**Hand-over after the visit to a moulding shop, presses of 120 to 250 tons**

They need a swing-arm sprue picker for the fixed platen. Today operators reach in for the sprues, or sprues fall among the parts. We expect to sell 500 a year. Works cost should stay under 1,200 euros.

**The job**
- Sprues weigh up to 0.5 kg, are 4 to 12 mm thick where gripped and up to 150 mm long. They hang down to 370 mm below the platen's top.
- The sprue is drawn out of the fixed half, away from the platen, with up to 100 N over up to 80 mm. It is then lifted clear. Vertical stroke: 650 mm.
- It is dropped at least 900 mm from the press's middle, on either side as chosen at set-up. Conveyors differ, so the swing must be settable from 60 to 90 degrees. Granulators want the sprue given a quarter turn.
- In and out of the open mould within 2.5 s. One cycle every 30 s round the clock, about a million a year, and a year without overhaul.

**Fitting in**
- The platen's top has M10 tapped holes in three rows, 46 mm apart. Their two lines lie 155 to 175 mm apart, evenly about the press's middle.
- The open mould leaves free space from 150 to 450 mm in front of the middle row.
- Height above the platen: 1,700 mm at most. Mass: under 50 kg, for two people and a hoist.
- For a mould change it must move clear of that free space without being unbolted.
- At hand: air at 0.5 to 0.6 MPa, mains of 100 to 240 V, and the press's signals for mould open, automatic, stop and guard door.
- Oil mist, plastic dust, up to 40 °C.

**Safety**
- If air or current fails with the arm raised, it may sink 50 mm at most.
- The press may close only when the arm is clear.

**Design reasoning**

**Reaching 900 mm out from a narrow gap**

The arm has to dive between 150 and 450 mm in front of the platen's middle row of holes, yet drop the sprue 900 mm to the side. Turning the whole machine about an upright column is the simplest layout. But with the arm 415 mm in front of the column, it carries the sprue only 415 mm aside. A 900 mm boom would overshoot the mould space.

So the arm swings about a horizontal axis that runs along the press, 612 mm above the platen. Swung level and extended again, it holds the sprue 1,044 mm from the press's middle. The gripper body is 120 long for this: with 100, a swing of 60 degrees would drop the sprue at 1,024 mm x sin 60° = 887 mm, 13 short. The upright axis remains as a hand swivel for mould changes.

**Air between fixed stops**

Swing, pull, dive, quarter turn and grip all run between two ends. Five small servo axes at some 200 euros each would use up nearly the whole cost aim. Air cylinders with stops do the same work, and air is at every press.

**One tube for the dive**

A two-stage arm would stand lower, but needs a second guide and a belt. A single stage fits the 1,700 mm limit, so I take it. A chromed C45 tube, 30 outside and 23 inside, 972 long, runs in two plastic bushes in the carriage. A 20 mm cylinder of 650 stroke stands beside it, and a plate joins tube and piston rod, which keeps the arm from turning freely. At full dive the 8 mm rod is springy, and a sprue's 0.37 N m can twist the arm some 7 degrees; grip and drop are to be tested with that.

At full dive the grip point is 956 mm below the lower bush. A 100 N pull gives 95.6 N m / 1,735 mm³ = 55 MPa in the tube and bends it about 6 mm. The jaws already hold the sprue by then, so that bend is acceptable. The wrist pinion's circlip groove is weaker: 20 N m / 147 mm³ = 136 MPa, and its notch fatigue has to be worked out.

Lifting needs about 48 N with a sprue. The cylinder gives 264 mm² x 0.5 MPa = 132 N. At 2 m/s the arm carries ½ x 4.9 kg x 2² = 9.8 J, and at 0.6 MPa push and weight add about 14 J in a dive. A double-ended shock absorber meets both ends of the stroke; its maker must confirm 24 J.

**The pull at the end of a metre**

The carriage slides on two 20 mm hardened rods, 182 apart. The kick cylinder lies 41 above them, so its lever to the sprue is 1,085 mm. With two ball bushes on each rod, 90 apart, a 100 N pull puts 108.5 N m / (2 x 0.09 m) = 603 N on each. The front ones also carry weight, about 650 N in all, against a rating of 880 N. A pitch of 45 would double the 603 N, past that rating.

The 32 mm cylinder has its own regulator at 0.25 MPa. It pulls with 173 N and pushes with 201 N. A stalled push loads a bush with about 1,210 N, under its static rating of 1,370 N. At 0.5 MPa it would be 2,420 N.

**Swinging to either side**

A 40 mm cylinder pushes a crank pin in a rocker on the swing shaft. A rotary actuator would need separate stops for each angle and side. Here the rocker has a curved slot, struck at 336 mm about the cylinder's lower pivot. The arm hangs plumb wherever the pin is clamped, and the pin's place sets 54 to 90 degrees to its side.

The hardest hold is with the arm level and extended. Its 43 N act about 455 mm out and the sprue's 5 N at 1,044 mm, some 25 N m. The cylinder then gives 628 N x 83 mm = 52 N m. Its weakest point is the return stroke at the shortest lever: 528 N x 63 mm = 33 N m.

The 25 mm C45 shaft turns in two 6205 bearings. The overhanging frame and a 100 N pull bend it with about 172 N m, or 112 MPa; keyway and bearing shoulder must still be reckoned in for fatigue.

**Turning and holding the sprue**

A sprue held at one end has its weight 75 mm off the wrist's axis: 0.37 N m. A 16 mm rack piston on an 18-tooth pinion gives 100 N x 9 mm = 0.9 N m before seal friction.

In the gripper a 22 mm piston drives a hardened wedge between rollers on the jaws' tails. At 0.5 MPa, less the 50 N spring, 140 N remain. The 20 degree flanks and the 20:35 lever make that about 110 N at the sprue, without friction. Holding 100 N then needs a friction of 0.45, more than smooth jaws give, so the hardened jaws have pointed teeth cut both ways.

**Shapes for 500 a year**

Pedestal, column, rear bracket and carriage are sand cast in A356. A 120 mm square post with a 7 mm wall weighs 8.5 kg per metre; a steel tube with a 5 mm wall weighs 18. Die casting loses on tool cost, and the column's hollow is 106 wide behind an 84 mm mouth, which no steel slide could leave. Drafts, machining stock and round inside corners follow. The column's box rails make its 7 mm wall 11 thick, so the foundry must feed and chill them.

Rocker, swivel ring, lock plate, cable brackets and boxes are cut by laser, the last two also bent. The frame's side beams are sawn from an extrusion. Shafts, pins, spacers and pistons are turned; the arm's and gripper's blocks are milled from 6061. Cylinders, valves, bearings, absorbers, switches and the 24 V supply are bought.

**When air or current fails**

Closed-centre valves trap the air in swing, kick and dive. A spring pushes a lock pin under the raised arm, which sinks 30 mm onto it as the air leaks. The stop chain is contacts in series, with no chip in it. "May close" also passes a relay that only the arm-up or swung-out switch can pull in.

**Tubes and wires across the joints**

A conduit arches from the valve box to the carriage with slack for swing and kick. A thinner sleeve bows up to the top of the guide tube. Wrist tubes, grip tube and switch lead run down inside it, and the grip tube coils in the wrist for the quarter turn.

**Building and servicing**

Pedestal, swivel and column go up first, then shaft, swing cylinder and rocker. The rear bracket follows with its rods; the carriage slides on from the front, and front plate and beams close the frame. The arm with its wrist and gripper, the boxes and the tubes come last. To change ball bushes, the front of the frame is opened again and the carriage drawn off.

**Check against the brief**

- Stroke 650: met. Grip depth: met, 432 mm.
- Sprue thickness: met; the jaws open to 16 mm at the grip point and close to under 1.
- A 150 mm sprue, raised: met, 58 mm above the platen.
- Mould space: met; the arm uses about 200 to 380 mm.
- Pull: the kick meets it with 173 N over 100 mm. The teeth's hold at 100 N is to be tested.
- Drop point: missed once the stop plate limits the dive. At full dive 90 degrees gives 1,044 mm and 60 degrees 1,044 mm x sin 60° = 904 mm. With the stop plate set for a sprue 370 mm down, 60 degrees gives only 982 mm x sin 60° = 850 mm, and a sprue less than 288 mm down falls short at 90 degrees too. Before release the depth stop must draw back at the drop. What moves it, and how the arm still meets the absorber in both places, has to be worked out. Swing: met, 54 to 90 degrees. Quarter turn with 0.5 kg: met by calculation.
- 2.5 s: to be tested; I plan 2.0 s.
- Height: met, 1,498 mm with the arm up. Mass: about 40 kg, to be weighed.
- Air, mains and signals: met; the forces are reckoned at 0.5 MPa, the supply takes 100 to 240 V, and the press lead brings all four signals.
- Platen holes: met; with 20 mm washers the foot takes lines 154 to 176 apart.
- Mould change: met by the rigid parts, which then reach 190 mm from the swivel axis toward the mould; the space starts at 222. The conduit bows out to about 270; it and the air supply tube must be tied back, with two hook-and-loop straps, still to be added to the model.
- Sinking: missed. Along the arm it is 30 mm, but the swing is held by trapped air alone, and how far a swung-out arm sinks is to be tested. That air leaks, and the top-heavy raised arm can then tip far beyond 50 mm: before release the swing shaft needs a spring-applied brake. It has to hold the extended arm's 25 N m and whatever air trapped on one side of the piston adds; its size, seat and release have to be worked out. Closing interlock: provided, to be tested on the press.
- A year without overhaul: the ball bushes reach (880/650)³ x 50 km / 0.1 m = 1.2 million full pulls, for 1.05 million cycles a year. That spares only 6% of load and nothing for shock: the load needs a closer sum, and the bushes perhaps a wider pitch. Seals and plastic bushes are to be tested.
- 40 °C, oil mist and dust: bearings are sealed and the electronics boxed, but the control cover's buzzer slots are open and need a membrane; heat in the box is to be tested.
- Cost: not costed; a priced parts list must show it under 1,200 euros. Air drives, sand castings and laser-cut plates serve it.

Weak spots: only the cylinder's cushions stop the swing; whether they can take its energy has to be worked out. An arm caught in mid-dive rests on trapped air alone. It could sink onto a hand in the mould, so before release it needs a spring-applied clamp that holds the guide tube at any height. Its force and place have to be worked out: at full dive only 25 mm remain between carriage and stop plate. The model still lacks this clamp, the swing shaft's brake and a depth stop that draws back at the drop. The raised arm is top-heavy and needs a transport screw, of which only the holes are drawn. If the swing jams with the pin at the slot's end, 0.6 MPa puts about 10 kN on the rocker's short key. Over 12 x 3 mm that is 278 MPa, and the rocker yields at 235. The pinch screw must share that; if its share, still to be calculated, is too small, the rocker needs a hub and a longer key.

design.py (build123d, millimetres) builds the pieces and their assembly, and ends with product, the parts list, where each made piece names the folder of its shop programs. Its other words: bodies: what moves as one, the first standing still; joins: how the copies of a body hold; joints: a tree, each at 0 in the pose drawn; stops: copies that meet at the end of a range; loops: pins that close a linkage; couples: gears, screws, belts and cables; followers: pushed along until they touch; springs: their two ends; cables: drawn only; order: each copy with the way it comes from, and how far; show: about six seconds of the product at work; stands: false if it is held, hung or bolted down; mounted: what a wall, door or bench holds; part_of: the larger machine; carries: the load of its use; yearly: how many are made in a year; spec: the ratings, loads, sizes and flows of such a product; drives: what moves each axis; tools: tool points with their payload. Part 1 of 4:

FILE: design.py
"""Pneumatic swing-arm sprue picker, size 650: swivel, swing, kick, vertical arm, wrist and gripper."""

from collections import namedtuple
from functools import cache
from math import acos, cos, degrees, hypot, pi, radians, sin, sqrt, tan

from build123d import *


X, Y, Z = Vector(1, 0, 0), Vector(0, 1, 0), Vector(0, 0, 1)
CUT, KEEP = Mode.SUBTRACT, Mode.INTERSECT

# ---------------------------------------------------------------- axes
SWING_Z = 612  # swing axis above the platen
ARM_Y = -415  # arm in front of the swivel axis
SWIVEL, SWING, WRIST = 90, 90, 90  # degrees
KICK = 100  # as the rear stop is set
RISE, DIVE = 30, 620  # the arm's travel each way from its rest on the drop lock
GRIP_STROKE, LOCK_STROKE, INDEX_STROKE = 12, 15, 6

# ---------------------------------------------------------------- shop sizes
DRAFT = 1.5  # on castings
SLOPE = tan(radians(1))  # on long cast faces
STOCK, CAST_R = 2.5, 3  # on castings: for machining, and in inside corners
LEAD = 0.5  # lead-in chamfer
BREAK, CAST_BREAK = 0.5, 1  # on cut edges of pieces too long to tumble, and where such an edge meets a cast face
TIGHT, SLIP = 0.02, 0.02  # off a seat in which a bearing or pin is pressed; on a bore that takes ground shaft as bought
JOURNAL = 0.01  # on a ground bearing seat, k5
SHEET, SHEET_R = 1.21, 1.5  # boxes: 18 gauge, and its bend radius
PITCH = {3: 0.5, 4: 0.7, 5: 0.8, 6: 1, 8: 1.25, 10: 1.5, 12: 1.75}  # ISO 261
CLEARANCE = {3: 3.4, 4: 4.5, 5: 5.5, 6: 6.6, 8: 9, 10: 11}  # ISO 273
COUNTERBORE = {4: 8, 5: 9.5, 6: 11, 8: 15, 10: 18}
G18, G14 = (9.73, 0.907), (13.16, 1.337)  # ISO 228 ports: diameter, pitch

# A set of like holes. way points out of the face that they start in; sink is a counterbore (diameter, depth).
Holes = namedtuple("Holes", "kind d depth way spots through pitch sink")


def plain(d, depth, way, spots, through=True, sink=None):
    return Holes("plain", d, depth, way, [Vector(p) for p in spots], through, None, sink)


def clear(screw, depth, way, spots, sunk=0):
    return plain(CLEARANCE[screw], depth, way, spots, sink=(COUNTERBORE[screw], sunk) if sunk else None)


def tapped(d, depth, way, spots, through=False, pitch=None, sink=None):
    return Holes("tapped", d, depth, way, [Vector(p) for p in spots], through, pitch or PITCH[d], sink)


def fitted(d, depth, way, spots, through=True):
    """Reamed or bored to H7, with a lead-in."""
    return Holes("fitted", d, depth, way, [Vector(p) for p in spots], through, None, None)


def flat(d, depth, way, spots):
    """A recess with a flat floor."""
    return Holes("flat", d, depth, way, [Vector(p) for p in spots], False, None, None)


def core_size(holes):
    return round(holes.d - holes.pitch + 0.001, 1)


def drilled_depth(holes):
    return holes.depth + 3 * holes.pitch if holes.kind == "tapped" and not holes.through else holes.depth


def on(spot, way, x=None):
    """The place at spot whose z points along way."""
    return Plane(origin=Vector(spot), z_dir=way, x_dir=x).location


def ring_of(radius, angles, way=Z, level=0):
    """Points on a circle about the z axis, or about the y axis."""
    pairs = [(radius * cos(radians(a)), radius * sin(radians(a))) for a in angles]
    return [(u, v, level) if way.Z else (u, level, v) for u, v in pairs]


def outline(corners, plane=Plane.XY):
    """A face through corners (u, v) or (u, v, radius)."""
    face = Face(Wire.make_polygon([c[:2] for c in corners]))
    for c in corners:
        if len(c) > 2:
            face = face.fillet_2d(c[2], [face.vertices().sort_by_distance((*c[:2], 0))[0]])
    return plane * (face if face.normal_at().Z > 0 else -face)


def mirrored(half):
    """An outline from its right half."""
    return [*half, *((-c[0], *c[1:]) for c in reversed(half) if c[0])]


def spun(profile):
    return Solid.revolve(outline(profile, Plane.XZ), 360, Axis.Z)


def turn(profile, place=Location(), mode=Mode.ADD):
    """Revolves a profile of (radius, z) about the z axis of place."""
    add(place * spun(profile), mode=mode)


def block(xs, ys, zs, mode=Mode.ADD):
    with Locations(Vector(*(sum(s) / 2 for s in (xs, ys, zs)))):
        Box(*(abs(s[1] - s[0]) for s in (xs, ys, zs)), mode=mode)


def bar(d, span, way=Z, at=(0, 0, 0), mode=Mode.ADD):
    """A cylinder along way, between the two distances of span from at."""
    with Locations(on(Vector(at) + way * sum(span) / 2, way)):
        Cylinder(d / 2, abs(span[1] - span[0]), mode=mode)


def hexagon(flats, span):
    corners = [p[:2] for p in ring_of(flats / sqrt(3), range(0, 360, 60))]
    extrude(outline(corners, Plane.XY.offset(span[0])), span[1] - span[0])


def drill(*sets):
    for h in sets:
        r, end = h.d / 2, h.depth + 0.5 * h.through
        if h.sink:
            mouth = [(h.sink[0] / 2, 0.01), (h.sink[0] / 2, -h.sink[1]), (r, -h.sink[1])]
        elif h.kind == "fitted":
            lead = LEAD if h.d > 6 else 0.3
            mouth = [(r + lead + 0.01, 0.01), (r, -lead)]
        else:
            mouth = [(r, 0.01)]
        foot = [(r, -end)]
        if h.kind == "tapped" and not h.through:
            r, end = core_size(h) / 2, drilled_depth(h)
            foot += [(r, -h.depth), (r, -end)]
        point = r * tan(radians(20)) if h.kind in ("plain", "tapped") and not h.through else 0
        tool = spun([(0, 0.01), *mouth, *foot, (0, -end - point)])
        add([on(p, h.way) * tool for p in h.spots], mode=CUT)


def lead_in(d, spot, way):
    turn([(0, 0), (d / 2 + LEAD, 0), (d / 2, -LEAD), (0, -LEAD)], on(spot, way), CUT)


def break_rim(d, spot, way):
    """Chamfers the rim of a cast round that has been faced."""
    turn([(d / 2 - CAST_BREAK, 0), (d / 2 + 1, 0), (d / 2 + 1, -CAST_BREAK - 1)], on(spot, way), CUT)


def seats(holes, place=Location(), lift=0):
    """Where the screws of these holes bear."""
    return [place * on(p + holes.way * (lift - (holes.sink[1] if holes.sink else 0)), holes.way) for p in holes.spots]


def wedge(low, high, half, plane=Plane.XZ):
    """Gives two opposite cast faces their draft: they lie at low and high at half from the parting, and further out on it."""
    ridge = half * SLOPE
    corners = mirrored([(0, low - ridge), (half + 5, low + 5 * SLOPE), (half + 5, high - 5 * SLOPE), (0, high + ridge)])
    extrude(outline(corners, plane), 900, both=True, mode=KEEP)


def edges_near(part, test):
    return [e for e in part.edges() if all(test(e @ t) for t in (0, 0.5, 1))]


def inside_corners(part):
    """The sharp edges at which two faces enclose a hollow."""
    normals = {}
    for face in part.faces():
        for edge in face.edges():
            normals.setdefault(edge, []).append(face.normal_at(edge @ 0.5))
    return [e for e, n in normals.items() if n[0].get_angle(n[-1]) > 15 and part.is_inside(e @ 0.5 + (n[0] - n[-1]).normalized() * 0.2)]


# ================================================================ pedestal and swivel
POST, POST_R = 120, 14  # section of pedestal and column
FLANGE_D = 190
LAND_X = 67  # the screw lands are machined outside this
FOOT_W, FOOT_FRONT, FOOT_BACK, FOOT_T = 204, -133, 68, 15
FOOT_SLOT, FOOT_SLOT_X, FOOT_ROWS = 11, (74, 88), (-118, -72, -26)  # for M10 platen studs
STUD_SPOTS, STUD_H = [(-86, FOOT_ROWS[0]), (79, FOOT_ROWS[2])], 33  # the studs go 17 into the platen, and are drawn from its face up
PEDESTAL_H, PEDESTAL_FLANGE, PEDESTAL_WALL = 130, 15, 8
PILOT_D, PILOT_H = 50, 4
DISC_D, DISC_HUB_D, DISC_BORE, DISC_HUB_H, DISC_H = 150, 130, 34, 11, 19
DISC_SCREWS = (35, (45, 135, 225, 315))
STOP_R, STOP_ANGLE, STOP_GROOVE, STOP_DEPTH = 52, 225, 14.5, 8.5  # swivel stop
STOP_SHORT = degrees(0.5 / STOP_R)  # the screw's head has 0.75 beside it, and 0.25 at each end
STOP_ARC = ((0, 0), STOP_R, STOP_ANGLE + STOP_SHORT, SWIVEL - 2 * STOP_SHORT, STOP_GROOVE)
RING_T, RING_BORE = 9.53, 130.6
RING_TOP = PEDESTAL_H + DISC_HUB_H
CLAMP_R, CLAMP_ANGLES, INDEX_ANGLE = 85, (22, 158, 202, 338), 270

PEDESTAL_PILOT = fitted(PILOT_D, 27, Z, [(0, 0, PEDESTAL_H)])
PEDESTAL_HOLES = [
    PEDESTAL_PILOT,
    tapped(8, 18, Z, ring_of(*DISC_SCREWS, Z, PEDESTAL_H)),
    plain(6.2, 8, Z, ring_of(CLAMP_R, (INDEX_ANGLE, INDEX_ANGLE + SWIVEL), Z, PEDESTAL_H), through=False),
]


def post_section(size, radius, level):
    """A rounded square with draft from the parting at x = 0."""
    half, ridge = size / 2, size / 4 * SLOPE
    return outline(mirrored([(0, -half - ridge), (half, ridge - half, radius), (half, half - ridge, radius), (0, half + ridge)]), Plane.XY.offset(level))


def cast_flange(low, high):
    with BuildPart() as flange:
        bar(FLANGE_D, (low - 5, high + 5))
        wedge(low, high, FLANGE_D / 2)
    return flange.part


def post_root(part, level):
    """The edges where a post meets a drafted face near this level."""
    return edges_near(part, lambda p: abs(p.Z - level) < 3 and 55 < max(abs(p.X), abs(p.Y)) < POST / 2 + 1 and hypot(p.X, p.Y) < 81)


def pedestal_blank():
    side = FOOT_W / 2
    plan = mirrored([(0, FOOT_FRONT - side * SLOPE), (side, FOOT_FRONT, 8), (side, 0, 8), (POST / 2, FOOT_BACK, 8), (0, FOOT_BACK + POST / 2 * SLOPE)])
    with BuildPart() as blank:
        extrude(outline(plan), 30, both=True)
        wedge(-STOCK, FOOT_T + 1.5, side)
        extrude(post_section(POST, POST_R, FOOT_T), PEDESTAL_H - FOOT_T - 5)
        add(cast_flange(PEDESTAL_H - PEDESTAL_FLANGE, PEDESTAL_H + STOCK))
        for level in (FOOT_T + 2, PEDESTAL_H - PEDESTAL_FLANGE):
            fillet(post_root(blank.part, level), 5)
    return blank.part


def pedestal_core():
    inside, roof = POST - 2 * PEDESTAL_WALL, PEDESTAL_H - 25
    with BuildPart() as core:
        extrude(post_section(inside, POST_R - PEDESTAL_WALL, -40), roof + 40)
        fillet(core.faces().sort_by(Axis.Z)[-1].edges(), 5)
        bar(PILOT_D - 2 * STOCK, (roof - 5, PEDESTAL_H + 40))
        wedge(-30, PEDESTAL_H + 32, inside / 2)
    return core.part


def make_pedestal():
    with BuildPart() as pedestal:
        add(pedestal_blank())
        add(pedestal_core(), mode=CUT)
        block((-150, 150), (-150, 150), (0, PEDESTAL_H), KEEP)
        for s in (-1, 1):
            block((s * LAND_X, s * 150), (-150, 150), (FOOT_T, FOOT_T + 6), CUT)
        with BuildSketch():
            with Locations(*[(s * sum(FOOT_SLOT_X) / 2, y) for s in (-1, 1) for y in FOOT_ROWS]):
                SlotCenterToCenter(FOOT_SLOT_X[1] - FOOT_SLOT_X[0], FOOT_SLOT)
        extrude(amount=FOOT_T + 1, mode=CUT)
        drill(*PEDESTAL_HOLES)
    return pedestal.part


DISC_PILOT_R, DISC_RIM_R = PILOT_D / 2 - 0.03, DISC_D / 2 - 0.05
DISC_UNDER = [(DISC_PILOT_R - LEAD, -PILOT_H), (DISC_PILOT_R, LEAD - PILOT_H), (DISC_PILOT_R, 0), (DISC_HUB_D / 2 - LEAD, 0), (DISC_HUB_D / 2, LEAD), (DISC_HUB_D / 2, DISC_HUB_H), (DISC_RIM_R, DISC_HUB_H)]
DISC_OVER = [(DISC_RIM_R, DISC_H - LEAD), (DISC_RIM_R - LEAD, DISC_H)]
DISC_HOLES = clear(8, DISC_H, Z, ring_of(*DISC_SCREWS, Z, DISC_H), sunk=8.5)


def arc_slot(centre, radius, start, sweep, width):
    with BuildSketch() as slot:
        SlotArc(Edge.make_circle(radius, Plane((*centre, 0)), start, start + sweep), width)
    return slot.face()


def make_swivel_disc():
    with BuildPart() as disc:
        turn([(DISC_BORE / 2, -PILOT_H), *DISC_UNDER, *DISC_OVER, (DISC_BORE / 2, DISC_H)])
        drill(DISC_HOLES)
        extrude(Pos(0, 0, DISC_H) * arc_slot(*STOP_ARC), STOP_DEPTH, dir=-Z, mode=CUT)
    return disc.part


RING_HOLES = [tapped(10, RING_T, Z, ring_of(CLAMP_R, CLAMP_ANGLES, Z, RING_T), through=True), plain(13, RING_T, Z, ring_of(CLAMP_R, [INDEX_ANGLE], Z, RING_T))]


def ring_outline():
    with BuildSketch() as shape:
        Circle(FLANGE_D / 2)
        Circle(RING_BORE / 2, mode=CUT)
    return shape.face()


def make_swivel_ring():
    with BuildPart() as ring:
        extrude(ring_outline(), RING_T, dir=Z)
        drill(*RING_HOLES)
    return ring.part


# ================================================================ column and swing drive
COLUMN_FOOT = RING_TOP + 0.2  # the gap lets the clamp screws bite, and closes before the ring yields
COLUMN_SEAT, COLUMN_LAND = PEDESTAL_H + DISC_H, COLUMN_FOOT + 18
COLUMN_WALL, COLUMN_MOUTH, COLUMN_FLOOR = 7, 84, COLUMN_LAND + 4
COLUMN_BEVEL = 2.5  # cast on the flange's upper rim: 0.5 to 1 of it stays beside the milled lands
HEAD_D, HEAD_FRONT, HEAD_BACK = 126, -84, 78
NOSE_D, NOSE_END = 80, 100  # carries the rear bearing
HEAD_WALLS = (HEAD_FRONT + 20, HEAD_BACK - 10)  # their inner faces
BEARING_6205 = (25, 52, 15, 33.6)  # bore, outside, width, inner ring
RAIL_Y, RAIL_W, RAIL_Z, RAIL_X = 30, 18, (258, 540), 64  # cast rails under the two boxes
PIVOT_Z, PIVOT_SEAT, PIVOT_RECESS, PIVOT_LUG = 185, 71.5, 26, 30  # swing cylinder's pivot
SWING_Y = 86  # plane of the swing cylinder
CAP_D, CAP_T, CAP_SPIGOT, CAP_SCREWS = 76, 6, 3, (32.5, (10, 100, 190, 280))
SHIPPING_R, SHIPPING_ANGLE = 46, 55  # for transport, a longer screw in the frame's disc reaches into a hole of the head
WIRE_WAY_Z = 385
BOX_Z, VALVE_BOX_Z, FILTER_Z = 414, 500, 262
BOX_SCREW_Z, VALVE_BOX_SCREW_Z, MANIFOLD_Z, MANIFOLD_SCREW_Z = (297, 524), (370, 530), 462, 46
MANIFOLD_SCREWS = [(s * RAIL_Y, s * MANIFOLD_SCREW_Z) for s in (-1, 1)]
HEAD = Pos(0, 0, SWING_Z)


def about_head(radius, angles, y):
    return [(u, v, w + SWING_Z) for u, v, w in ring_of(radius, angles, Y, y)]


COLUMN_CLAMP_HOLES = clear(10, COLUMN_LAND - COLUMN_FOOT, -Z, ring_of(CLAMP_R, CLAMP_ANGLES, Z, COLUMN_FOOT))
COLUMN_STOP = tapped(8, COLUMN_FLOOR - COLUMN_SEAT, -Z, ring_of(STOP_R, [STOP_ANGLE], Z, COLUMN_SEAT), through=True)
COLUMN_BORE = fitted(BEARING_6205[1] + SLIP, NOSE_END - HEAD_FRONT, -Y, [(0, HEAD_FRONT, SWING_Z)])  # H7: both 6205s slide in on their shaft, and float between the caps
COLUMN_HOLES = [
    COLUMN_CLAMP_HOLES, COLUMN_STOP,
    plain(CLEARANCE[6], 12, -Y, about_head(SHIPPING_R, [SHIPPING_ANGLE], HEAD_FRONT), through=False),
    tapped(12, 22, -Z, ring_of(CLAMP_R, [INDEX_ANGLE], Z, COLUMN_FOOT), through=True, pitch=1.5),
    COLUMN_BORE,
    tapped(5, 12, -Y, about_head(*CAP_SCREWS, HEAD_FRONT)),
    tapped(5, 12, Y, about_head(CAP_SCREWS[0], [-a for a in CAP_SCREWS[1]], NOSE_END)),
    tapped(8, 25, Y, [(0, PIVOT_SEAT + 5, PIVOT_Z)], through=True, sink=(PIVOT_RECESS, 5)),
]
COLUMN_SIDE_HOLES = [
    tapped(5, 12, X, [(RAIL_X, s * RAIL_Y, z) for s in (-1, 1) for z in BOX_SCREW_Z], through=True),
    tapped(5, 12, -X, [(-RAIL_X, s * RAIL_Y, z) for s in (-1, 1) for z in (FILTER_Z, *VALVE_BOX_SCREW_Z)] + [(-RAIL_X, -u, MANIFOLD_Z + v) for u, v in MANIFOLD_SCREWS], through=True),
    *(plain(24, COLUMN_WALL + 1, s * X, [(s * POST / 2, 0, WIRE_WAY_Z)]) for s in (-1, 1)),
]


def cast_barrel(d, front, back, radius=3):
    """A round along the swing axis, with draft on its ends."""
    with BuildPart() as barrel:
        turn([(0, front - 1.5), (d / 2, front - 1.5, radius), (d / 2, back + 1.5, radius), (0, back + 1.5)], on((0, 0, SWING_Z), Y, X))
        wedge(front, back, d / 2, Plane.XY)
    return barrel.part


def column_blank():
    with BuildPart() as blank:
        add(cast_flange(COLUMN_FOOT - STOCK, COLUMN_LAND + 1.5))
        chamfer(edges_near(blank.part, lambda p: p.Z > COLUMN_LAND and hypot(p.X, p.Y) > CLAMP_R), COLUMN_BEVEL)
        extrude(post_section(POST, POST_R, COLUMN_SEAT), SWING_Z - COLUMN_SEAT)
        fillet(post_root(blank.part, COLUMN_LAND + 2), 5)
        add(cast_barrel(HEAD_D, HEAD_FRONT - STOCK, HEAD_BACK, 4))
        add(cast_barrel(NOSE_D, 0, NOSE_END + STOCK))
        for s in (-1, 1):
            with BuildSketch(Plane.YZ.offset(s * (POST / 2 - 1))):
                with Locations(*[(k * RAIL_Y, sum(RAIL_Z) / 2) for k in (-1, 1)]):
                    SlotCenterToCenter(RAIL_Z[1] - RAIL_Z[0], RAIL_W + 2, rotation=90)
            extrude(amount=s * (RAIL_X - POST / 2 + 1), taper=15)
        with BuildPart():
            extrude(outline(mirrored([(PIVOT_LUG / 2, COLUMN_SEAT), (PIVOT_LUG / 2, PIVOT_Z)]), Plane.XZ), -85)
            bar(PIVOT_LUG, (0, 85), Y, (0, 0, PIVOT_Z))
            wedge(POST / 2 - 3, PIVOT_SEAT + 3.5, PIVOT_LUG / 2, Plane.XY)
        fillet(inside_corners(blank.part), CAST_R)
    return blank.part


def column_core():
    inside = POST - 2 * COLUMN_WALL
    with BuildPart() as core:
        extrude(post_section(inside, POST_R - COLUMN_WALL, COLUMN_FLOOR), SWING_Z - COLUMN_FLOOR)
        fillet(core.faces().sort_by(Axis.Z)[0].edges(), CAST_R)
        add(cast_barrel(HEAD_D - 2 * COLUMN_WALL, *HEAD_WALLS, 6))
        add(cast_barrel(BEARING_6205[1] - 8, HEAD_FRONT - 35, NOSE_END + 35))
        bar(COLUMN_MOUTH, (COLUMN_FOOT - 50, COLUMN_FLOOR + 5))
        wedge(COLUMN_FOOT - 40, SWING_Z + 100, inside)
    return core.part


def make_column():
    with BuildPart() as column:
        add(column_blank())
        add(column_core(), mode=CUT)
        block((-150, 150), (-150, NOSE_END), (COLUMN_FOOT, SWING_Z + 100), KEEP)
        block((-150, 150), (-150, HEAD_FRONT), (SWING_Z - 100, SWING_Z + 100), CUT)
        for s in (-1, 1):
            block((s * LAND_X, s * 150), (-150, 150), (COLUMN_LAND, COLUMN_LAND + 6), CUT)
        drill(fitted(DISC_D, COLUMN_SEAT - COLUMN_FOOT, -Z, [(0, 0, COLUMN_FOOT)], through=False), *COLUMN_HOLES, *COLUMN_SIDE_HOLES)
        lead_in(COLUMN_BORE.d, (0, NOSE_END, SWING_Z), Y)
        break_rim(FLANGE_D, (0, 0, COLUMN_FOOT), -Z)
        break_rim(HEAD_D, (0, HEAD_FRONT, SWING_Z), -Y)
        break_rim(NOSE_D, (0, NOSE_END, SWING_Z), Y)
    return column.part


CAP_BORE, CAP_RELIEF, CAP_SPIGOT_R = 33, 45, BEARING_6205[1] / 2 - 0.04  # the spigot touches the outer ring only
CAP_OUTSIDE = [(CAP_SPIGOT_R - LEAD, -CAP_SPIGOT), (CAP_SPIGOT_R, LEAD - CAP_SPIGOT), (CAP_SPIGOT_R, 0), (CAP_D / 2, 0), (CAP_D / 2, CAP_T)]
CAP_INSIDE = [(CAP_RELIEF / 2, -CAP_SPIGOT), (CAP_RELIEF / 2, 0), (CAP_BORE / 2, 0), (CAP_BORE / 2, CAP_T)]
CAP_HOLES = clear(5, CAP_T, Z, ring_of(*CAP_SCREWS, Z, CAP_T))


def make_bearing_cap():
    with BuildPart() as cap:
        turn(CAP_OUTSIDE + CAP_INSIDE[::-1])
        drill(CAP_HOLES)
    return cap.part


SHAFT_D, SHAFT_BODY = BEARING_6205[0], 31
SPACER = (25.1, 32, 16)  # bore, outside, length
END_WASHER = (11, 50, 8)
END_PLAY = 0.2  # so that the caps don't load the bearings
FRONT_SEAT, REAR_SEAT = HEAD_FRONT + CAP_SPIGOT, NOSE_END - CAP_SPIGOT - END_PLAY  # the bearings' outer faces
BRACKET_Y, ROCKER_Y = FRONT_SEAT - SPACER[2], REAR_SEAT + SPACER[2]
HUB_L, ROCKER_T = 50, 12.7
SHAFT_ENDS = (BRACKET_Y - HUB_L + 1, ROCKER_Y + 12)
KEY_W, KEY_H, KEY_SUNK, KEYWAY_TO = 8, 7, 4, 15.8  # DIN 6885
FRONT_KEY, REAR_KEY = (BRACKET_Y - HUB_L / 2, 32), (ROCKER_Y + 6, 12)  # middle, length
SHAFT_HOLES = [tapped(10, 25, s * Z, [(0, 0, end)]) for s, end in zip((-1, 1), SHAFT_ENDS)]


def sleeve_profile(bore, outside, length):
    return [(bore / 2, 0), (outside / 2 - LEAD, 0), (outside / 2, LEAD), (outside / 2, length - LEAD), (outside / 2 - LEAD, length), (bore / 2, length)]


def shaft_half(end, seat):
    """From one end of the swing shaft to its bearing's shoulder: slide fit for the hub, k5 for the bearing."""
    s, r = (1 if end > 0 else -1), SHAFT_D / 2
    shoulder = seat - s * BEARING_6205[2]
    return [(r - 0.02 - LEAD, end), (r - 0.02, end - s * LEAD), (r - 0.02, seat + s), (r + JOURNAL / 2, seat), (r + JOURNAL / 2, shoulder), (SHAFT_BODY / 2, shoulder)]


SHAFT_FRONT, SHAFT_REAR = shaft_half(SHAFT_ENDS[0], FRONT_SEAT), shaft_half(SHAFT_ENDS[1], REAR_SEAT)
KEYSEATS = [(FRONT_KEY[0] - (FRONT_KEY[1] - KEY_W) / 2, FRONT_KEY[0] + (FRONT_KEY[1] - KEY_W) / 2), (ROCKER_Y, SHAFT_ENDS[1] + KEY_W)]


def make_swing_shaft():
    with BuildPart() as shaft:
        turn([(0, SHAFT_ENDS[0]), *SHAFT_FRONT, *SHAFT_REAR[::-1], (0, SHAFT_ENDS[1])])
        drill(*SHAFT_HOLES)
        with BuildSketch(Plane.XZ.offset(KEY_SUNK - SHAFT_D / 2)):
            for a, b in KEYSEATS:
                with Locations((0, (a + b) / 2)):
                    SlotCenterToCenter(b - a, KEY_W, rotation=90)
        extrude(amount=-KEY_H, mode=CUT)
    return shaft.part


def make_spacer():
    with BuildPart() as spacer:
        turn(sleeve_profile(*SPACER))
    return spacer.part


def make_end_washer():
    with BuildPart() as washer:
        turn(sleeve_profile(*END_WASHER))
    return washer.part


# The rocker's slot is struck about the cylinder's pivot: the arm hangs plumb wherever the crank pin is set.
# From CRANK_ANGLE out to the slot's end the swing is 90 to 54 degrees, toward the side on which the pin stands.
# Collar and nut clamp on bare steel beside the slot, and a conical washer keeps their preload.
SLOT_R, SLOT_HALF_ANGLE, SLOT_W, ROCKER_BAND = 336, 21, 12.7, 48
ROCKER_NECK, ROCKER_EAR, ROCKER_SLIT, ROCKER_PINCH_Z = 60, 50, 3.2, 38
SWING_STROKE = 150
PIVOT_DROP = SWING_Z - PIVOT_Z
CRANK_ANGLE = 8.5  # where the pin is set for 90 degrees toward +x
CRANK = Vector(SLOT_R * sin(radians(CRANK_ANGLE)), SWING_Y, PIVOT_Z + SLOT_R * cos(radians(CRANK_ANGLE)))
ROCKER_BORE = fitted(SHAFT_D, ROCKER_T, Z, [(0, 0, ROCKER_T)])
ROCKER_PINCH = [
    clear(6, ROCKER_NECK / 2, X, [(ROCKER_NECK / 2, ROCKER_PINCH_Z, ROCKER_T / 2)]),
    tapped(6, 18, X, [(-ROCKER_SLIT / 2, ROCKER_PINCH_Z, ROCKER_T / 2)]),
]


def rocker_outline():
    arc = ((0, -PIVOT_DROP), SLOT_R, 90 - SLOT_HALF_ANGLE, 2 * SLOT_HALF_ANGLE)
    with BuildSketch() as shape:
        add(arc_slot(*arc, ROCKER_BAND))
        add(outline(mirrored([(ROCKER_NECK / 2, SLOT_R - PIVOT_DROP), (ROCKER_NECK / 2, ROCKER_EAR, 4)])))
        fillet([v for v in shape.vertices() if abs(abs(v.X) - ROCKER_NECK / 2) < 0.01 and v.Y < 0], 25)
        add(arc_slot(*arc, SLOT_W), mode=CUT)
    return shape.face()


def make_rocker():
    with BuildPart() as rocker:
        extrude(rocker_outline(), ROCKER_T, dir=Z)
        drill(ROCKER_BORE, *ROCKER_PINCH)
        block((-KEY_W / 2, KEY_W / 2), (-KEYWAY_TO, 0), (0, ROCKER_T), CUT)
        block((-ROCKER_SLIT / 2, ROCKER_SLIT / 2), (0, ROCKER_EAR), (0, ROCKER_T), CUT)
    return rocker.part


BALL_W, PIN_D, PIN_COLLAR, PIN_FLATS = 16, 12, 24, 21
CLIP_GROOVE = (11.5, 1.1)  # DIN 471, 12 x 1
PIN_BALL = SWING_Y + BALL_W / 2 - ROCKER_Y
PIN_CLIP = PIN_BALL - BALL_W - 0.1
PIN_END, PIN_THREAD = PIN_CLIP - 3.4, (9, 29)
PIN_EYE_SIDE = [(5.48, PIN_END), (5.98, PIN_END + LEAD), (5.98, PIN_BALL), (7.5, PIN_BALL), (7.5, -8), (PIN_COLLAR / 2, -8)]
PIN_NUT_SIDE = [(5, PIN_THREAD[1]), (PIN_D / 2, PIN_THREAD[1] - 1), (PIN_D / 2, 0), (PIN_COLLAR / 2, 0)]


def groove(root, width, low, outside=40):
    turn([(root / 2, low), (outside / 2, low), (outside / 2, low + width), (root / 2, low + width)], mode=CUT)


# The swing cylinder's eye rocks on a sleeve, whose flange is screwed into a recess of the column
EYE_W, EYE_PLAY, PIVOT_BORE = 19.8, 0.4, 8.2
PIVOT_FLANGE, PIVOT_L = (SWING_Y - PIVOT_SEAT + s * (EYE_W + EYE_PLAY) / 2 for s in (-1, 1))
PIVOT_R, PIVOT_FLANGE_R = PIN_D / 2 - 0.01, PIVOT_RECESS / 2 - 0.05
PIVOT_PROFILE = [(PIVOT_R - 0.3, PIVOT_L), (PIVOT_R, PIVOT_L - 0.3), (PIVOT_R, PIVOT_FLANGE), (PIVOT_FLANGE_R, PIVOT_FLANGE), (PIVOT_FLANGE_R, LEAD), (PIVOT_FLANGE_R - LEAD, 0)]


def make_pivot_sleeve():
    with BuildPart() as sleeve:
        turn([(PIVOT_BORE / 2, PIVOT_L), *PIVOT_PROFILE, (PIVOT_BORE / 2, 0)])
    return sleeve.part


def make_crank_pin():
    with BuildPart() as pin:
        turn([(0, PIN_END), *PIN_EYE_SIDE, *PIN_NUT_SIDE[::-1], (0, PIN_THREAD[1])])
        groove(*CLIP_GROOVE, PIN_CLIP - CLIP_GROOVE[1])
        block((-PIN_FLATS / 2, PIN_FLATS / 2), (-20, 20), (-50, 50), KEEP)
    return pin.part


# ================================================================ kick frame
ROD_X, ROD_D = 91, 20
ROD_SPAN = (-772, -122)
KICK_Z = 41  # kick cylinder above the rods
FRAME_X, BEAM_H, BEAM_T = 141, 56, 16  # inner face, height and thickness of the side beams
BEAM_SPAN, BEAM_SCREW_Y, BEAM_SCREW_Z = (-782, -112), (-774, -168, -128), 21
PLATE_Y, PLATE_T = -785, 20
BRACKET_DISC, BRACKET_DISC_T, BRACKET_BAR_T, BRACKET_HUB, BRACKET_TONGUE = 112, 15, 26, 60, 81
HUB_SCREW_Y = -35

BRACKET_SHIPPING = tapped(6, BRACKET_DISC_T, Y, ring_of(SHIPPING_R, [SHIPPING_ANGLE], Y, 0), through=True)
BRACKET_ROD_SCREWS = clear(8, BRACKET_Y - ROD_SPAN[1], Y, [(s * ROD_X, 0, 0) for s in (-1, 1)], sunk=9)
BRACKET_HOLES = [
    fitted(SHAFT_D, HUB_L, Y, [(0, 0, 0)]), BRACKET_SHIPPING, BRACKET_ROD_SCREWS,
    fitted(ROD_D + SLIP, HUB_L + ROD_SPAN[1] - BRACKET_Y, -Y, [(s * ROD_X, -HUB_L, 0) for s in (-1, 1)], through=False),
]
BRACKET_SIDE_HOLES = [
    *(tapped(5, 14, s * X, [(s * FRAME_X, y - BRACKET_Y, k * BEAM_SCREW_Z) for y in BEAM_SCREW_Y[1:] for k in (-1, 1)]) for s in (-1, 1)),
    tapped(8, 18, Z, [(0, HUB_SCREW_Y, BRACKET_HUB / 2 - 0.5)], through=True),
]


def bracket_blank():
    back, high, end = Plane.XZ.offset(-STOCK), BEAM_H / 2 + 1.5, FRAME_X + STOCK + 2
    socket, tongue = ROD_X - 22, FRAME_X - 24
    with BuildPart() as blank:
        extrude(back * Face(Wire.make_circle(BRACKET_DISC / 2)), BRACKET_DISC_T + STOCK, taper=DRAFT)
        extrude(outline(mirrored([(ROD_X, -high + 3), (ROD_X, high - 3)]), back), BRACKET_BAR_T + STOCK, taper=DRAFT)
        fillet(inside_corners(blank.part), CAST_R)
        extrude(back * Face(Wire.make_circle(BRACKET_HUB / 2)), HUB_L + 2 * STOCK, taper=DRAFT)
        fillet(inside_corners(blank.part), CAST_R)
        for s in (-1, 1):
            outer = [(s * end, -high, 4), (s * end, high, 4)]
            extrude(outline([(s * socket, -high, 20), *outer, (s * socket, high, 20)], back), HUB_L + STOCK, taper=DRAFT)
            extrude(outline([(s * tongue, -high), *outer, (s * tongue, high)], back), BRACKET_TONGUE + STOCK, taper=DRAFT)
        fillet(inside_corners(blank.part), CAST_R)
    return blank.part


def make_rear_bracket():
    with BuildPart() as bracket:
        add(bracket_blank())
        block((-FRAME_X, FRAME_X), (-100, 0), (-100, 100), KEEP)
        block((-40, 40), (-100, -HUB_L), (-40, 40), CUT)
        drill(*BRACKET_HOLES, *BRACKET_SIDE_HOLES)
        block((-KEY_W / 2, KEY_W / 2), (-HUB_L, 0), (-KEYWAY_TO, 0), CUT)
    return bracket.part


# The beam's section: x out from its inner face, and z.
BEAM_SECTION = [(0, -BEAM_H / 2), (8, -BEAM_H / 2), (BEAM_T, -14), (BEAM_T, 14), (8, BEAM_H / 2), (0, BEAM_H / 2)]
BEAM_VOID = [(3, -14), (BEAM_T - 3, -12), (BEAM_T - 3, 12), (3, 14)]
BEAM_HOLES = clear(5, BEAM_T, X, [(BEAM_T, y - sum(BEAM_SPAN) / 2, k * BEAM_SCREW_Z) for y in BEAM_SCREW_Y for k in (-1, 1)], sunk=10)
BEAM_L = BEAM_SPAN[1] - BEAM_SPAN[0]


def make_side_beam():
    with BuildPart() as beam:
        extrude(outline(BEAM_SECTION, Plane.XZ), BEAM_L / 2, both=True)
        extrude(outline(BEAM_VOID, Plane.XZ), BEAM_L / 2, both=True, mode=CUT)
        drill(BEAM_HOLES)
    return beam.part


ROD_L = ROD_SPAN[1] - ROD_SPAN[0]
ROD_HOLES = [tapped(8, 20, -Z, [(0, 0, 0)]), tapped(8, 20, Z, [(0, 0, ROD_L)])]


def make_kick_rod():
    with BuildPart() as rod:
        turn(sleeve_profile(0, ROD_D, ROD_L))
        drill(*ROD_HOLES)
    return rod.part


PLATE_GAP, PLATE_DIP, PLATE_BELLY, PLATE_SCALLOP, PLATE_EDGE = 46, -25, -45, 23, 2
PLATE_LIP = BEAM_SPAN[0] - PLATE_Y
PLATE_SCREWS = clear(8, ROD_SPAN[0] - PLATE_Y, -Y, [(s * ROD_X, 0, 0) for s in (-1, 1)], sunk=8)
PLATE_HOLES = [PLATE_SCREWS, fitted(ROD_D + SLIP, PLATE_Y + PLATE_T - ROD_SPAN[0], Y, [(s * ROD_X, PLATE_T, 0) for s in (-1, 1)], through=False)]
PLATE_SIDE_HOLES = [tapped(5, 14, s * X, [(s * FRAME_X, BEAM_SCREW_Y[0] - PLATE_Y, k * BEAM_SCREW_Z) for k in (-1, 1)]) for s in (-1, 1)]


def front_plate_outline():
    high, corner, crown = BEAM_H / 2, FRAME_X + 10, FRAME_X + BEAM_T
    with BuildSketch() as shape:
        with BuildLine():
            ThreePointArc((-62, -high), (0, PLATE_BELLY), (62, -high))
            ThreePointArc((-PLATE_GAP, -6), (0, PLATE_DIP), (PLATE_GAP, -6))
            for s in (-1, 1):
                Line((s * 62, -high), (s * corner, -high))
                ThreePointArc((s * corner, -high), (s * crown, 0), (s * corner, high))
                Polyline((s * corner, high), (s * PLATE_GAP, high), (s * PLATE_GAP, -6))
        make_face()
        with Locations((-ROD_X, KICK_Z), (ROD_X, KICK_Z)):
            Circle(PLATE_SCALLOP, mode=CUT)  # the kick cylinder passes here
        fillet([v for v in shape.vertices() if abs(v.X) > corner - 1], 4)
        fillet([v for v in shape.vertices() if abs(abs(v.X) - PLATE_GAP) < 0.01 or abs(abs(v.X) - 62) < 0.01 and v.Y < 0], 10)
        fillet([v for v in shape.vertices() if abs(abs(v.X) - ROD_X) < PLATE_SCALLOP and v.Y > high - 0.01], 10)
    return Plane.XZ * shape.face()


def make_front_plate():
    with BuildPart() as plate:
        extrude(front_plate_outline(), PLATE_T, dir=Y)
        fillet(plate.faces().sort_by(Axis.Y)[0].edges(), PLATE_EDGE)
        for s in (-1, 1):
            block((s * FRAME_X, s * 170), (PLATE_LIP, PLATE_T), (-40, 40), CUT)
        chamfer(plate.faces().sort_by(Axis.Y)[-1].edges(), BREAK)
        drill(*PLATE_HOLES, *PLATE_SIDE_HOLES)
    return plate.part


# One slit clamp carries the kick cylinder, another the rear shock absorber; both slide along the left rod.
# Their pinch screws face the middle of the frame, where a key has room.
CLAMP_W, CLAMP_T, CLAMP_SPAN, SLIT, CLAMP_PINCH_Z = 44, 25, (-32, 58), 2, -21
MOUNT_T, MOUNT_SPAN, MOUNT_SCREWS = 14, (-26, 60), [(-14, 18), (14, 18)]
MOUNT_Y = ARM_Y - 71
CLAMP_PINCH = clear(6, CLAMP_W / 2, X, [(CLAMP_W / 2, CLAMP_T / 2, CLAMP_PINCH_Z)], sunk=6)
CLAMP_HOLES = [
    fitted(ROD_D + SLIP, CLAMP_T, -Y, [(0, 0, 0)]), CLAMP_PINCH,
    tapped(20, CLAMP_T, -Y, [(0, 0, KICK_Z)], through=True, pitch=1.5),
    tapped(6, 16, -Y, [(x, 0, z) for x, z in MOUNT_SCREWS]),
    tapped(6, (CLAMP_W - SLIT) / 2, X, [(-SLIT / 2, CLAMP_T / 2, CLAMP_PINCH_Z)], through=True),
]
MOUNT_BOLTS = clear(6, MOUNT_T, -Y, [(x, 0, z) for x, z in MOUNT_SCREWS], sunk=6.5)
MOUNT_HOLES = [MOUNT_BOLTS, plain(22, MOUNT_T, -Y, [(0, 0, 0)]), tapped(22, MOUNT_T, -Y, [(0, 0, KICK_Z)], through=True, pitch=1.5)]


def rounded(us, vs, radius, plane=Plane.XY):
    return outline([(us[0], vs[0], radius), (us[1], vs[0], radius), (us[1], vs[1], radius), (us[0], vs[1], radius)], plane)


def clamp_outline(span):
    return rounded((-CLAMP_W / 2, CLAMP_W / 2), span, 3, Plane.XZ)


def make_rod_clamp():
    with BuildPart() as clamp:
        extrude(clamp_outline(CLAMP_SPAN), CLAMP_T, dir=Y)
        drill(*CLAMP_HOLES)
        block((-SLIT / 2, SLIT / 2), (0, CLAMP_T), (CLAMP_SPAN[0], 0), CUT)
    return clamp.part


def make_cylinder_plate():
    with BuildPart() as plate:
        extrude(clamp_outline(MOUNT_SPAN), MOUNT_T, dir=Y)
        drill(*MOUNT_HOLES)
    return plate.part


# ================================================================ carriage
CARRIAGE_X, CARRIAGE_Y, CARRIAGE_SPAN = 76, 18, (-88, 84)
SIDE_X, MIDDLE_BOSS, SIDE_BOSS = 52, 56, 46  # the vertical cylinder at -SIDE_X, the absorber at +SIDE_X
HOUSING_D, HOUSING_SPAN = 48, (-30, 110)
BALL_BUSH, BUSH_PITCH = (ROD_D + 0.04, 32, 42), 90  # two LM20UU on each rod: 600 N each when a sprue is pulled at full dive
BALL_BUSH_Y, BUSH_SPACER = HOUSING_SPAN[1] - 4, (26, 31.8, BUSH_PITCH - BALL_BUSH[2])  # the rear one's end; bore, outside, length
BORE_CLIP_GROOVE = (33.7, 1.3)  # DIN 472, 32 x 1.2
TUBE_D, TUBE_BORE = 30, 23
TUBE_BUSH = (TUBE_D + 0.25, 36, 26, 42, 2)  # free bore, seat, length, flange, its thickness: pressed in, it has 0.15 of play on the chrome
BUSH_OVERSIZE, KEEPER_X = 0.08, 25  # plastic creeps, so a screw and washer keep each flange down
EAR_X, EAR_TOP, EAR_HALF, EAR_SUNK = 113, 58, 8, 4
LIFT_SEAT, LIFT_PORT = 12, 11  # the vertical cylinder's shoulder
# A collar is screwed tight on that cylinder's nose. It turns in its bore until the port faces the cross hole; a dog point in its groove then holds it
NOSE_THREAD, COLLAR_BORE, COLLAR_L, COLLAR_GROOVE = (22, 1.5), 30, 20, (26.9, 4.15, 8)
COLLAR = (NOSE_THREAD[0], COLLAR_BORE - 0.1, COLLAR_L)
COLLAR_THREAD = tapped(NOSE_THREAD[0], COLLAR_L, Z, [(0, 0, COLLAR_L)], through=True, pitch=NOSE_THREAD[1])
COLLAR_Z = LIFT_SEAT - COLLAR_L
COLLAR_SCREW_Z = COLLAR_Z + COLLAR_GROOVE[2] + COLLAR_GROOVE[1] / 2
PAD_TOP, PAD_LOW, BRACKET_SCREW_Z, LOCK_SCREW_Z, PAD_SCREW_Y = 60, -58, 69, -72, 11
SIGHT_W, SIGHT_L, SIGHT_FLOOR = 6.4, 25, 6
SIGHT_SLOTS = [(-SIDE_X, 1), (SIDE_X, 1), (SIDE_X, -1)]
CARRIAGE = Pos(0, ARM_Y, SWING_Z)
CARRIAGE_H = CARRIAGE_SPAN[1] - CARRIAGE_SPAN[0]
FLANGE_SEATS = [flat(TUBE_BUSH[3] + 0.5, TUBE_BUSH[4], s * Z, [(0, 0, CARRIAGE_SPAN[s > 0])]) for s in (-1, 1)]
KEEPER_HOLES = [tapped(4, 9, s * Z, [(KEEPER_X, 0, CARRIAGE_SPAN[s > 0])]) for s in (-1, 1)]
TUBE_SEATS = [fitted(TUBE_BUSH[1], depth, s * Z, [(0, 0, CARRIAGE_SPAN[s > 0] - s * TUBE_BUSH[4])]) for s, depth in ((-1, TUBE_BUSH[2] + 6), (1, CARRIAGE_H - TUBE_BUSH[2] - 8))]
CARRIAGE_HOLES = [
    *TUBE_SEATS,
    *KEEPER_HOLES,
    plain(20.5, CARRIAGE_H, Z, [(SIDE_X, 0, CARRIAGE_SPAN[1])]),
    flat(COLLAR_BORE, CARRIAGE_SPAN[1] - COLLAR_Z, Z, [(-SIDE_X, 0, CARRIAGE_SPAN[1])]),
    plain(12, COLLAR_Z - CARRIAGE_SPAN[0], -Z, [(-SIDE_X, 0, CARRIAGE_SPAN[0])]),
    tapped(6, 10, Y, [(-SIDE_X, SIDE_BOSS / 2, COLLAR_SCREW_Z)], through=True),
    fitted(BALL_BUSH[1], BUSH_PITCH + BALL_BUSH[2] + HOUSING_SPAN[1] - BALL_BUSH_Y, Y, [(s * ROD_X, HOUSING_SPAN[1], 0) for s in (-1, 1)], through=False),
    plain(22, 5, -Y, [(s * ROD_X, HOUSING_SPAN[0], 0) for s in (-1, 1)]),
    plain(9, 2 * EAR_HALF, -Y, [(s * ROD_X, -EAR_HALF, KICK_Z) for s in (-1, 1)], sink=(15, EAR_SUNK)),
    plain(20, 14, Y, [(-SIDE_X, SIDE_BOSS / 2, LIFT_SEAT + LIFT_PORT)]),
]
CARRIAGE_SIDE_HOLES = [tapped(5, depth, s * X, [(s * CARRIAGE_X, k * PAD_SCREW_Y, z) for k in (-1, 1)]) for s, z, depth in ((-1, BRACKET_SCREW_Z, 8.6), (1, BRACKET_SCREW_Z, 8.6), (1, LOCK_SCREW_Z, 11))]


def carriage_blank():
    side, ridge = CARRIAGE_X + STOCK, CARRIAGE_Y * tan(radians(DRAFT))
    with BuildPart() as blank:
        with BuildSketch() as section:
            add(outline(mirrored([(side - ridge, -CARRIAGE_Y, 3), (side, 0), (side - ridge, CARRIAGE_Y, 3)])))
            Circle(MIDDLE_BOSS / 2)
            with Locations((-SIDE_X, 0), (SIDE_X, 0)):
                Circle(SIDE_BOSS / 2)
            fillet([v for v in section.vertices() if abs(v.X) < SIDE_X + SIDE_BOSS / 2 - 5 and abs(v.Y) > 1], 10)
        extrude(amount=100, both=True)
        wedge(CARRIAGE_SPAN[0] - STOCK, CARRIAGE_SPAN[1] + STOCK, MIDDLE_BOSS / 2, Plane.YZ)
        for s in (-1, 1):
            for length in (-HOUSING_SPAN[0], -HOUSING_SPAN[1] - STOCK):
                with BuildSketch(Plane.XZ):
                    with Locations((s * ROD_X, 0)):
                        Circle(HOUSING_D / 2)
                extrude(amount=length, taper=DRAFT)
            ear = rounded(sorted((s * (CARRIAGE_X - 10), s * EAR_X)), (0, EAR_TOP), 6, Plane.XZ)
            extrude(ear, EAR_HALF, both=True, taper=3)
        fillet([e for e in inside_corners(blank.part) if abs((e @ 0.5).X) > ROD_X or (e @ 0.5).Z < HOUSING_D / 2], CAST_R)
    return blank.part


def carriage_core():
    (front, back), r, neck = HOUSING_SPAN, BALL_BUSH[1] / 2 - STOCK, ROD_D / 2 + 1 - STOCK
    with BuildPart() as core:
        bar(TUBE_D - 2, (CARRIAGE_SPAN[0] - 40, CARRIAGE_SPAN[1] + 40))
        wedge(CARRIAGE_SPAN[0] - 30, CARRIAGE_SPAN[1] + 30, 20, Plane.YZ)
        for s in (-1, 1):
            turn([(0, front - 25), (neck - 2, front - 25), (neck, front), (neck, front + 7), (r, front + 7, CAST_R), (r, back + STOCK), (r - 3, back + 25), (0, back + 25)], on((s * ROD_X, 0, 0), Y))
    return core.part


def make_carriage():
    with BuildPart() as carriage:
        add(carriage_blank())
        block((-150, 150), (-50, HOUSING_SPAN[1]), CARRIAGE_SPAN, KEEP)
        for s, span in ((-1, (PAD_TOP, 100)), (1, (PAD_TOP, 100)), (1, (-100, PAD_LOW))):
            block((s * CARRIAGE_X, s * 100), (-30, 30), span, CUT)
        drill(*FLANGE_SEATS, *CARRIAGE_HOLES, *CARRIAGE_SIDE_HOLES)
        for s in (-1, 1):
            bar(BORE_CLIP_GROOVE[0], (0, BORE_CLIP_GROOVE[1]), Y, (s * ROD_X, BALL_BUSH_Y, 0), CUT)
        with BuildSketch(Plane.XZ.offset(SIGHT_FLOOR)):
            with Locations(*[(x, CARRIAGE_SPAN[s > 0]) for x, s in SIGHT_SLOTS]):
                SlotCenterToCenter(2 * SIGHT_L, SIGHT_W, rotation=90)
        extrude(amount=30, mode=CUT)
    return carriage.part


def make_bush_spacer():
    with BuildPart() as spacer:
        turn(sleeve_profile(*BUSH_SPACER))
    return spacer.part


def make_nose_collar():
    with BuildPart() as collar:
        turn(sleeve_profile(*COLLAR))
        groove(*COLLAR_GROOVE)
    return collar.part


def folded(width, length, t, r):
    """A flange along the y axis that rises from the sheet's edge at x = 0 to z = length, its bend included."""
    with BuildPart() as flange:
        with BuildSketch(Plane.XZ):
            with Locations((0, r + t)):
                Circle(r + t)
                Circle(r, mode=CUT)
                Rectangle(r + t, r + t, align=(Align.MIN, Align.MAX), mode=KEEP)
            with Locations((r, r + t)):
                Rectangle(t, length - r - t, align=(Align.MIN, Align.MIN))
        extrude(amount=width / 2, both=True)
    return flange.part


# The brackets of conduit and sleeve lie on their backs here: the shelf in the xy plane, the leg rising at x = 0.
SHELF_T, SHELF_R, SHELF_W, SHELF_L, SHELF_LEG, GLAND_X = 2.66, 2.66, 44, 68, 26, 120
CONDUIT_THREAD, SPIRAL_THREAD = 32, 25  # EN 60423, both 1.5 pitch
SHELF_Z, SHELF_CORNER = CARRIAGE_SPAN[1] + 2, 10
SHELF_CONDUIT, SHELF_GLAND = (plain(d + 0.5, SHELF_T, Z, [(CARRIAGE_X - GLAND_X, 0, SHELF_T)]) for d in (CONDUIT_THREAD, SPIRAL_THREAD))
SHELF_SCREWS = clear(5, SHELF_T, -X, [(-SHELF_T, k * PAD_SCREW_Y, SHELF_Z - BRACKET_SCREW_Z) for k in (-1, 1)])


def shelf(hole):
    edge = -SHELF_R - SHELF_T
    with BuildPart() as bracket:
        extrude(outline([(edge, -SHELF_W / 2), (edge, SHELF_W / 2), (-SHELF_L, SHELF_W / 2, SHELF_CORNER), (-SHELF_L, -SHELF_W / 2, SHELF_CORNER)]), SHELF_T)
        add(Pos(edge, 0, 0) * folded(SHELF_W, SHELF_LEG, SHELF_T, SHELF_R))
        drill(SHELF_SCREWS, hole)
    return bracket.part


def make_conduit_bracket():
    return shelf(SHELF_CONDUIT)


def make_sleeve_bracket():
    return shelf(SHELF_GLAND)


ARM_PLATE_Z, ARM_PLATE_T = 457, 10
LOCK_PIN, LOCK_SIZE, LOCK_L, LOCK_SCREW = 10, 34, 66, 11
LOCK_PAD_D, LOCK_PAD_X, LOCK_PAD_PROUD = 8.5, 66.5, 3.3  # the arm rests on the lock's pin with the head of a nylon screw, outside the absorber's cap
LOCK_Z, UP_SWITCH_Z = ARM_PLATE_Z - LOCK_PAD_PROUD - LOCK_PIN / 2, ARM_PLATE_Z + RISE + ARM_PLATE_T / 2
LOCK_PLATE_T, LOCK_PLATE_SPAN, LOCK_WAIST = 6.35, (-21, 101), (10, 54)  # about the lock's axis
LOCK_PLATE_SCREWS = clear(5, LOCK_PLATE_T, Z, [(k * PAD_SCREW_Y, SWING_Z + LOCK_SCREW_Z - LOCK_Z, LOCK_PLATE_T) for k in (-1, 1)])
LOCK_SCREWS = clear(4, LOCK_PLATE_T, Z, [(k * LOCK_SCREW, k * LOCK_SCREW, LOCK_PLATE_T) for k in (-1, 1)])
LOCK_PLATE_HOLES = [LOCK_PLATE_SCREWS, LOCK_SCREWS, plain(LOCK_PIN + 0.5, LOCK_PLATE_T, Z, [(0, 0, LOCK_PLATE_T)]), tapped(12, LOCK_PLATE_T, Z, [(0, UP_SWITCH_Z - LOCK_Z, LOCK_PLATE_T)], through=True, pitch=1)]


def lock_plate_outline():
    (low, high), half = LOCK_PLATE_SPAN, CARRIAGE_Y
    return outline([(-half, low, 3), (half, low, 3), (half, -low, 3), (*LOCK_WAIST, 12), (half, high - 18, 12), (half, high, 3), (-half, high, 3)])

def make_lock_plate():
    with BuildPart() as plate:
        extrude(lock_plate_outline(), LOCK_PLATE_T)
        drill(*LOCK_PLATE_HOLES)
    return plate.part


# ================================================================ arm
ARM_RIB, ARM_RIB_X, TUBE_LIP = 6, 25, 2  # a rib under the arm plate lengthens the tube's seat and locates the wrist
TUBE_L, TUBE_Z = 972, ARM_PLATE_Z - ARM_RIB + TUBE_LIP


def make_guide_tube():
    with BuildPart() as tube:
        turn(sleeve_profile(TUBE_BORE, TUBE_D, TUBE_L))
    return tube.part


STOP_PLATE_Z, STOP_PLATE_X, STOP_PLATE_W, STOP_PLATE_T, STOP_PINCH_X = 1341, (-32, 69), 42, 16, -23
STOP_PINCH = clear(6, STOP_PLATE_W / 2, -Y, [(STOP_PINCH_X, -STOP_PLATE_W / 2, STOP_PLATE_T / 2)], sunk=6)
STOP_PLATE_HOLES = [
    fitted(TUBE_D + 2 * SLIP, STOP_PLATE_T, Z, [(0, 0, STOP_PLATE_T)]), STOP_PINCH,
    tapped(6, (STOP_PLATE_W - SLIT) / 2, -Y, [(STOP_PINCH_X, SLIT / 2, STOP_PLATE_T / 2)], through=True),
]


def stop_plate_outline():
    return rounded(STOP_PLATE_X, (-STOP_PLATE_W / 2, STOP_PLATE_W / 2), 1.5)


def make_stop_plate():
    with BuildPart() as plate:
        extrude(stop_plate_outline(), STOP_PLATE_T)
        drill(*STOP_PLATE_HOLES)
        block((STOP_PLATE_X[0], 0), (-SLIT / 2, SLIT / 2), (0, STOP_PLATE_T), CUT)
    return plate.part


ARM_PLATE_X, ARM_PLATE_Y, ARM_NOSE = 66, 27, (72.5, 6)  # the nose reaches over the lock's pin
CLAMP_GAP, TUBE_SCREW_X, TUBE_SCREW_Z = 0.5, 20, (ARM_PLATE_T - ARM_RIB) / 2  # a cap clamps the tube from behind
WRIST_X, WRIST_Y, WRIST_H = 40, (-27, 21), 69
WRIST_SCREWS = [(s * 31.5, y) for s in (-1, 1) for y in (-17, 11)]
ARM_PLATE_SCREWS = clear(5, ARM_PLATE_T, Z, [(x, y, ARM_PLATE_T) for x, y in WRIST_SCREWS], sunk=5.5)
ARM_PLATE_HOLES = [
    ARM_PLATE_SCREWS,
    tapped(5, ARM_PLATE_T, Z, [(LOCK_PAD_X, 0, ARM_PLATE_T)], through=True),
    plain(TUBE_BORE, ARM_PLATE_T + ARM_RIB, Z, [(0, 0, ARM_PLATE_T)]),
    fitted(TUBE_D + 2 * SLIP, ARM_PLATE_T + ARM_RIB - TUBE_LIP, Z, [(0, 0, ARM_PLATE_T)], through=False),
    tapped(8, ARM_PLATE_T, Z, [(-SIDE_X, 0, ARM_PLATE_T)], through=True),
    tapped(5, 16, Y, [(s * TUBE_SCREW_X, -CLAMP_GAP, TUBE_SCREW_Z) for s in (-1, 1)]),
]
TUBE_CAP_SCREWS = clear(5, ARM_PLATE_Y - CLAMP_GAP, Y, [(s * TUBE_SCREW_X, ARM_PLATE_Y, TUBE_SCREW_Z) for s in (-1, 1)])
TUBE_CAP_SEAT = fitted(TUBE_D, ARM_PLATE_T + ARM_RIB, Z, [(0, 0, ARM_PLATE_T)])


def arm_plate_outline():
    x, y, (tip, half) = ARM_PLATE_X, ARM_PLATE_Y, ARM_NOSE
    return outline([(-x, -y, 4), (x, -y, 4), (tip, -half, 4), (tip, half, 4), (x, y, 4), (-x, y, 4)])


def make_arm_plate():
    with BuildPart() as plate:
        extrude(arm_plate_outline(), ARM_PLATE_T)
        block((-ARM_RIB_X, ARM_RIB_X), (-ARM_PLATE_Y, -CLAMP_GAP), (-ARM_RIB, 0))
        block((-ARM_RIB_X, ARM_RIB_X), (-CLAMP_GAP, ARM_PLATE_Y), (0, ARM_PLATE_T), CUT)
        drill(*ARM_PLATE_HOLES)
    return plate.part


def tube_cap_outline(front=CLAMP_GAP):
    return outline(mirrored([(ARM_RIB_X - 0.2, front), (ARM_RIB_X - 0.2, ARM_PLATE_Y)]), Plane.XY.offset(ARM_PLATE_T))


def make_tube_cap():
    with BuildPart() as cap:
        extrude(tube_cap_outline(), -TUBE_CAP_SEAT.depth)
        drill(TUBE_CAP_SEAT, TUBE_CAP_SCREWS)
    return cap.part


# ================================================================ wrist: a rack piston turns a hollow pinion
WINDOW_X, WINDOW_BACK, WINDOW_H, WINDOW_R, WINDOW_SILL = ARM_RIB_X + 0.1, 14, 33, 7, ARM_RIB + 0.5
MODULE, TEETH, TOOTH_FACE, BACKLASH = 1, 18, 12, 0.08
PITCH_R = MODULE * TEETH / 2
RACK_BORE, RACK_Y, RACK_Z = 16, -12, -51
RACK_STROKE = radians(WRIST) * PITCH_R
BUMPER, BUMPER_PROUD = (11, 15, 2), 1  # a urethane ring in each cap stops the rack
RACK_L, RACK_FLAT, RACK_SEAL = 2 * (WRIST_X - BUMPER_PROUD) - RACK_STROKE, 18, 27.5
SEAL_GROOVE = (3.6, 2.6)  # squeezes a sliding 2 mm cord by 10 %: off the bore's diameter, width
BEARING_6901 = (12, 24, 6, 15.8)
WRIST_CAP, WRIST_CAP_T, WRIST_CAP_SCREW = 30, 6, 10.5
FLUTE_W, FLUTE_DEPTH, FLUTE_Z, WRIST_CHAMFER = 2.4, 0.6, range(-61, -35, 5), 3
CAP_CORNERS = [(a * WRIST_CAP_SCREW, b * WRIST_CAP_SCREW) for a in (-1, 1) for b in (-1, 1)]
WRIST_HOLES = [
    tapped(5, 13, Z, [(x, y, 0) for x, y in WRIST_SCREWS]),
    plain(21.5, WRIST_H - WINDOW_H, Z, [(0, 0, -WINDOW_H)]),
    fitted(BEARING_6901[1] - TIGHT / 2, BEARING_6901[2], Z, [(0, 0, -WINDOW_H)], through=False),
    fitted(BEARING_6901[1] - TIGHT / 2, BEARING_6901[2], -Z, [(0, 0, -WRIST_H)], through=False),
    fitted(RACK_BORE, 2 * WRIST_X - 1.5, X, [(WRIST_X - 1.5, RACK_Y, RACK_Z)]),
    *(flat(21.6, 1.5, s * X, [(s * WRIST_X, RACK_Y, RACK_Z)]) for s in (-1, 1)),
    *(tapped(3, 7.5, s * X, [(s * WRIST_X, RACK_Y + a, RACK_Z + b) for a, b in CAP_CORNERS]) for s in (-1, 1)),
]
WRIST_TUBE_WAY = plain(14, WRIST_Y[1] - WINDOW_BACK, Y, [(0, WRIST_Y[1], -16)])


def wrist_window():
    return outline([(-WINDOW_X, -40), (WINDOW_X, -40), (WINDOW_X, WINDOW_BACK, WINDOW_R), (-WINDOW_X, WINDOW_BACK, WINDOW_R)])


def wrist_section():
    return outline([(WRIST_Y[0], 0), (WRIST_Y[0], WRIST_CHAMFER - WRIST_H), (WRIST_Y[0] + WRIST_CHAMFER, -WRIST_H), (WRIST_Y[1] - WRIST_CHAMFER, -WRIST_H), (WRIST_Y[1], WRIST_CHAMFER - WRIST_H), (WRIST_Y[1], 0)], Plane.YZ)
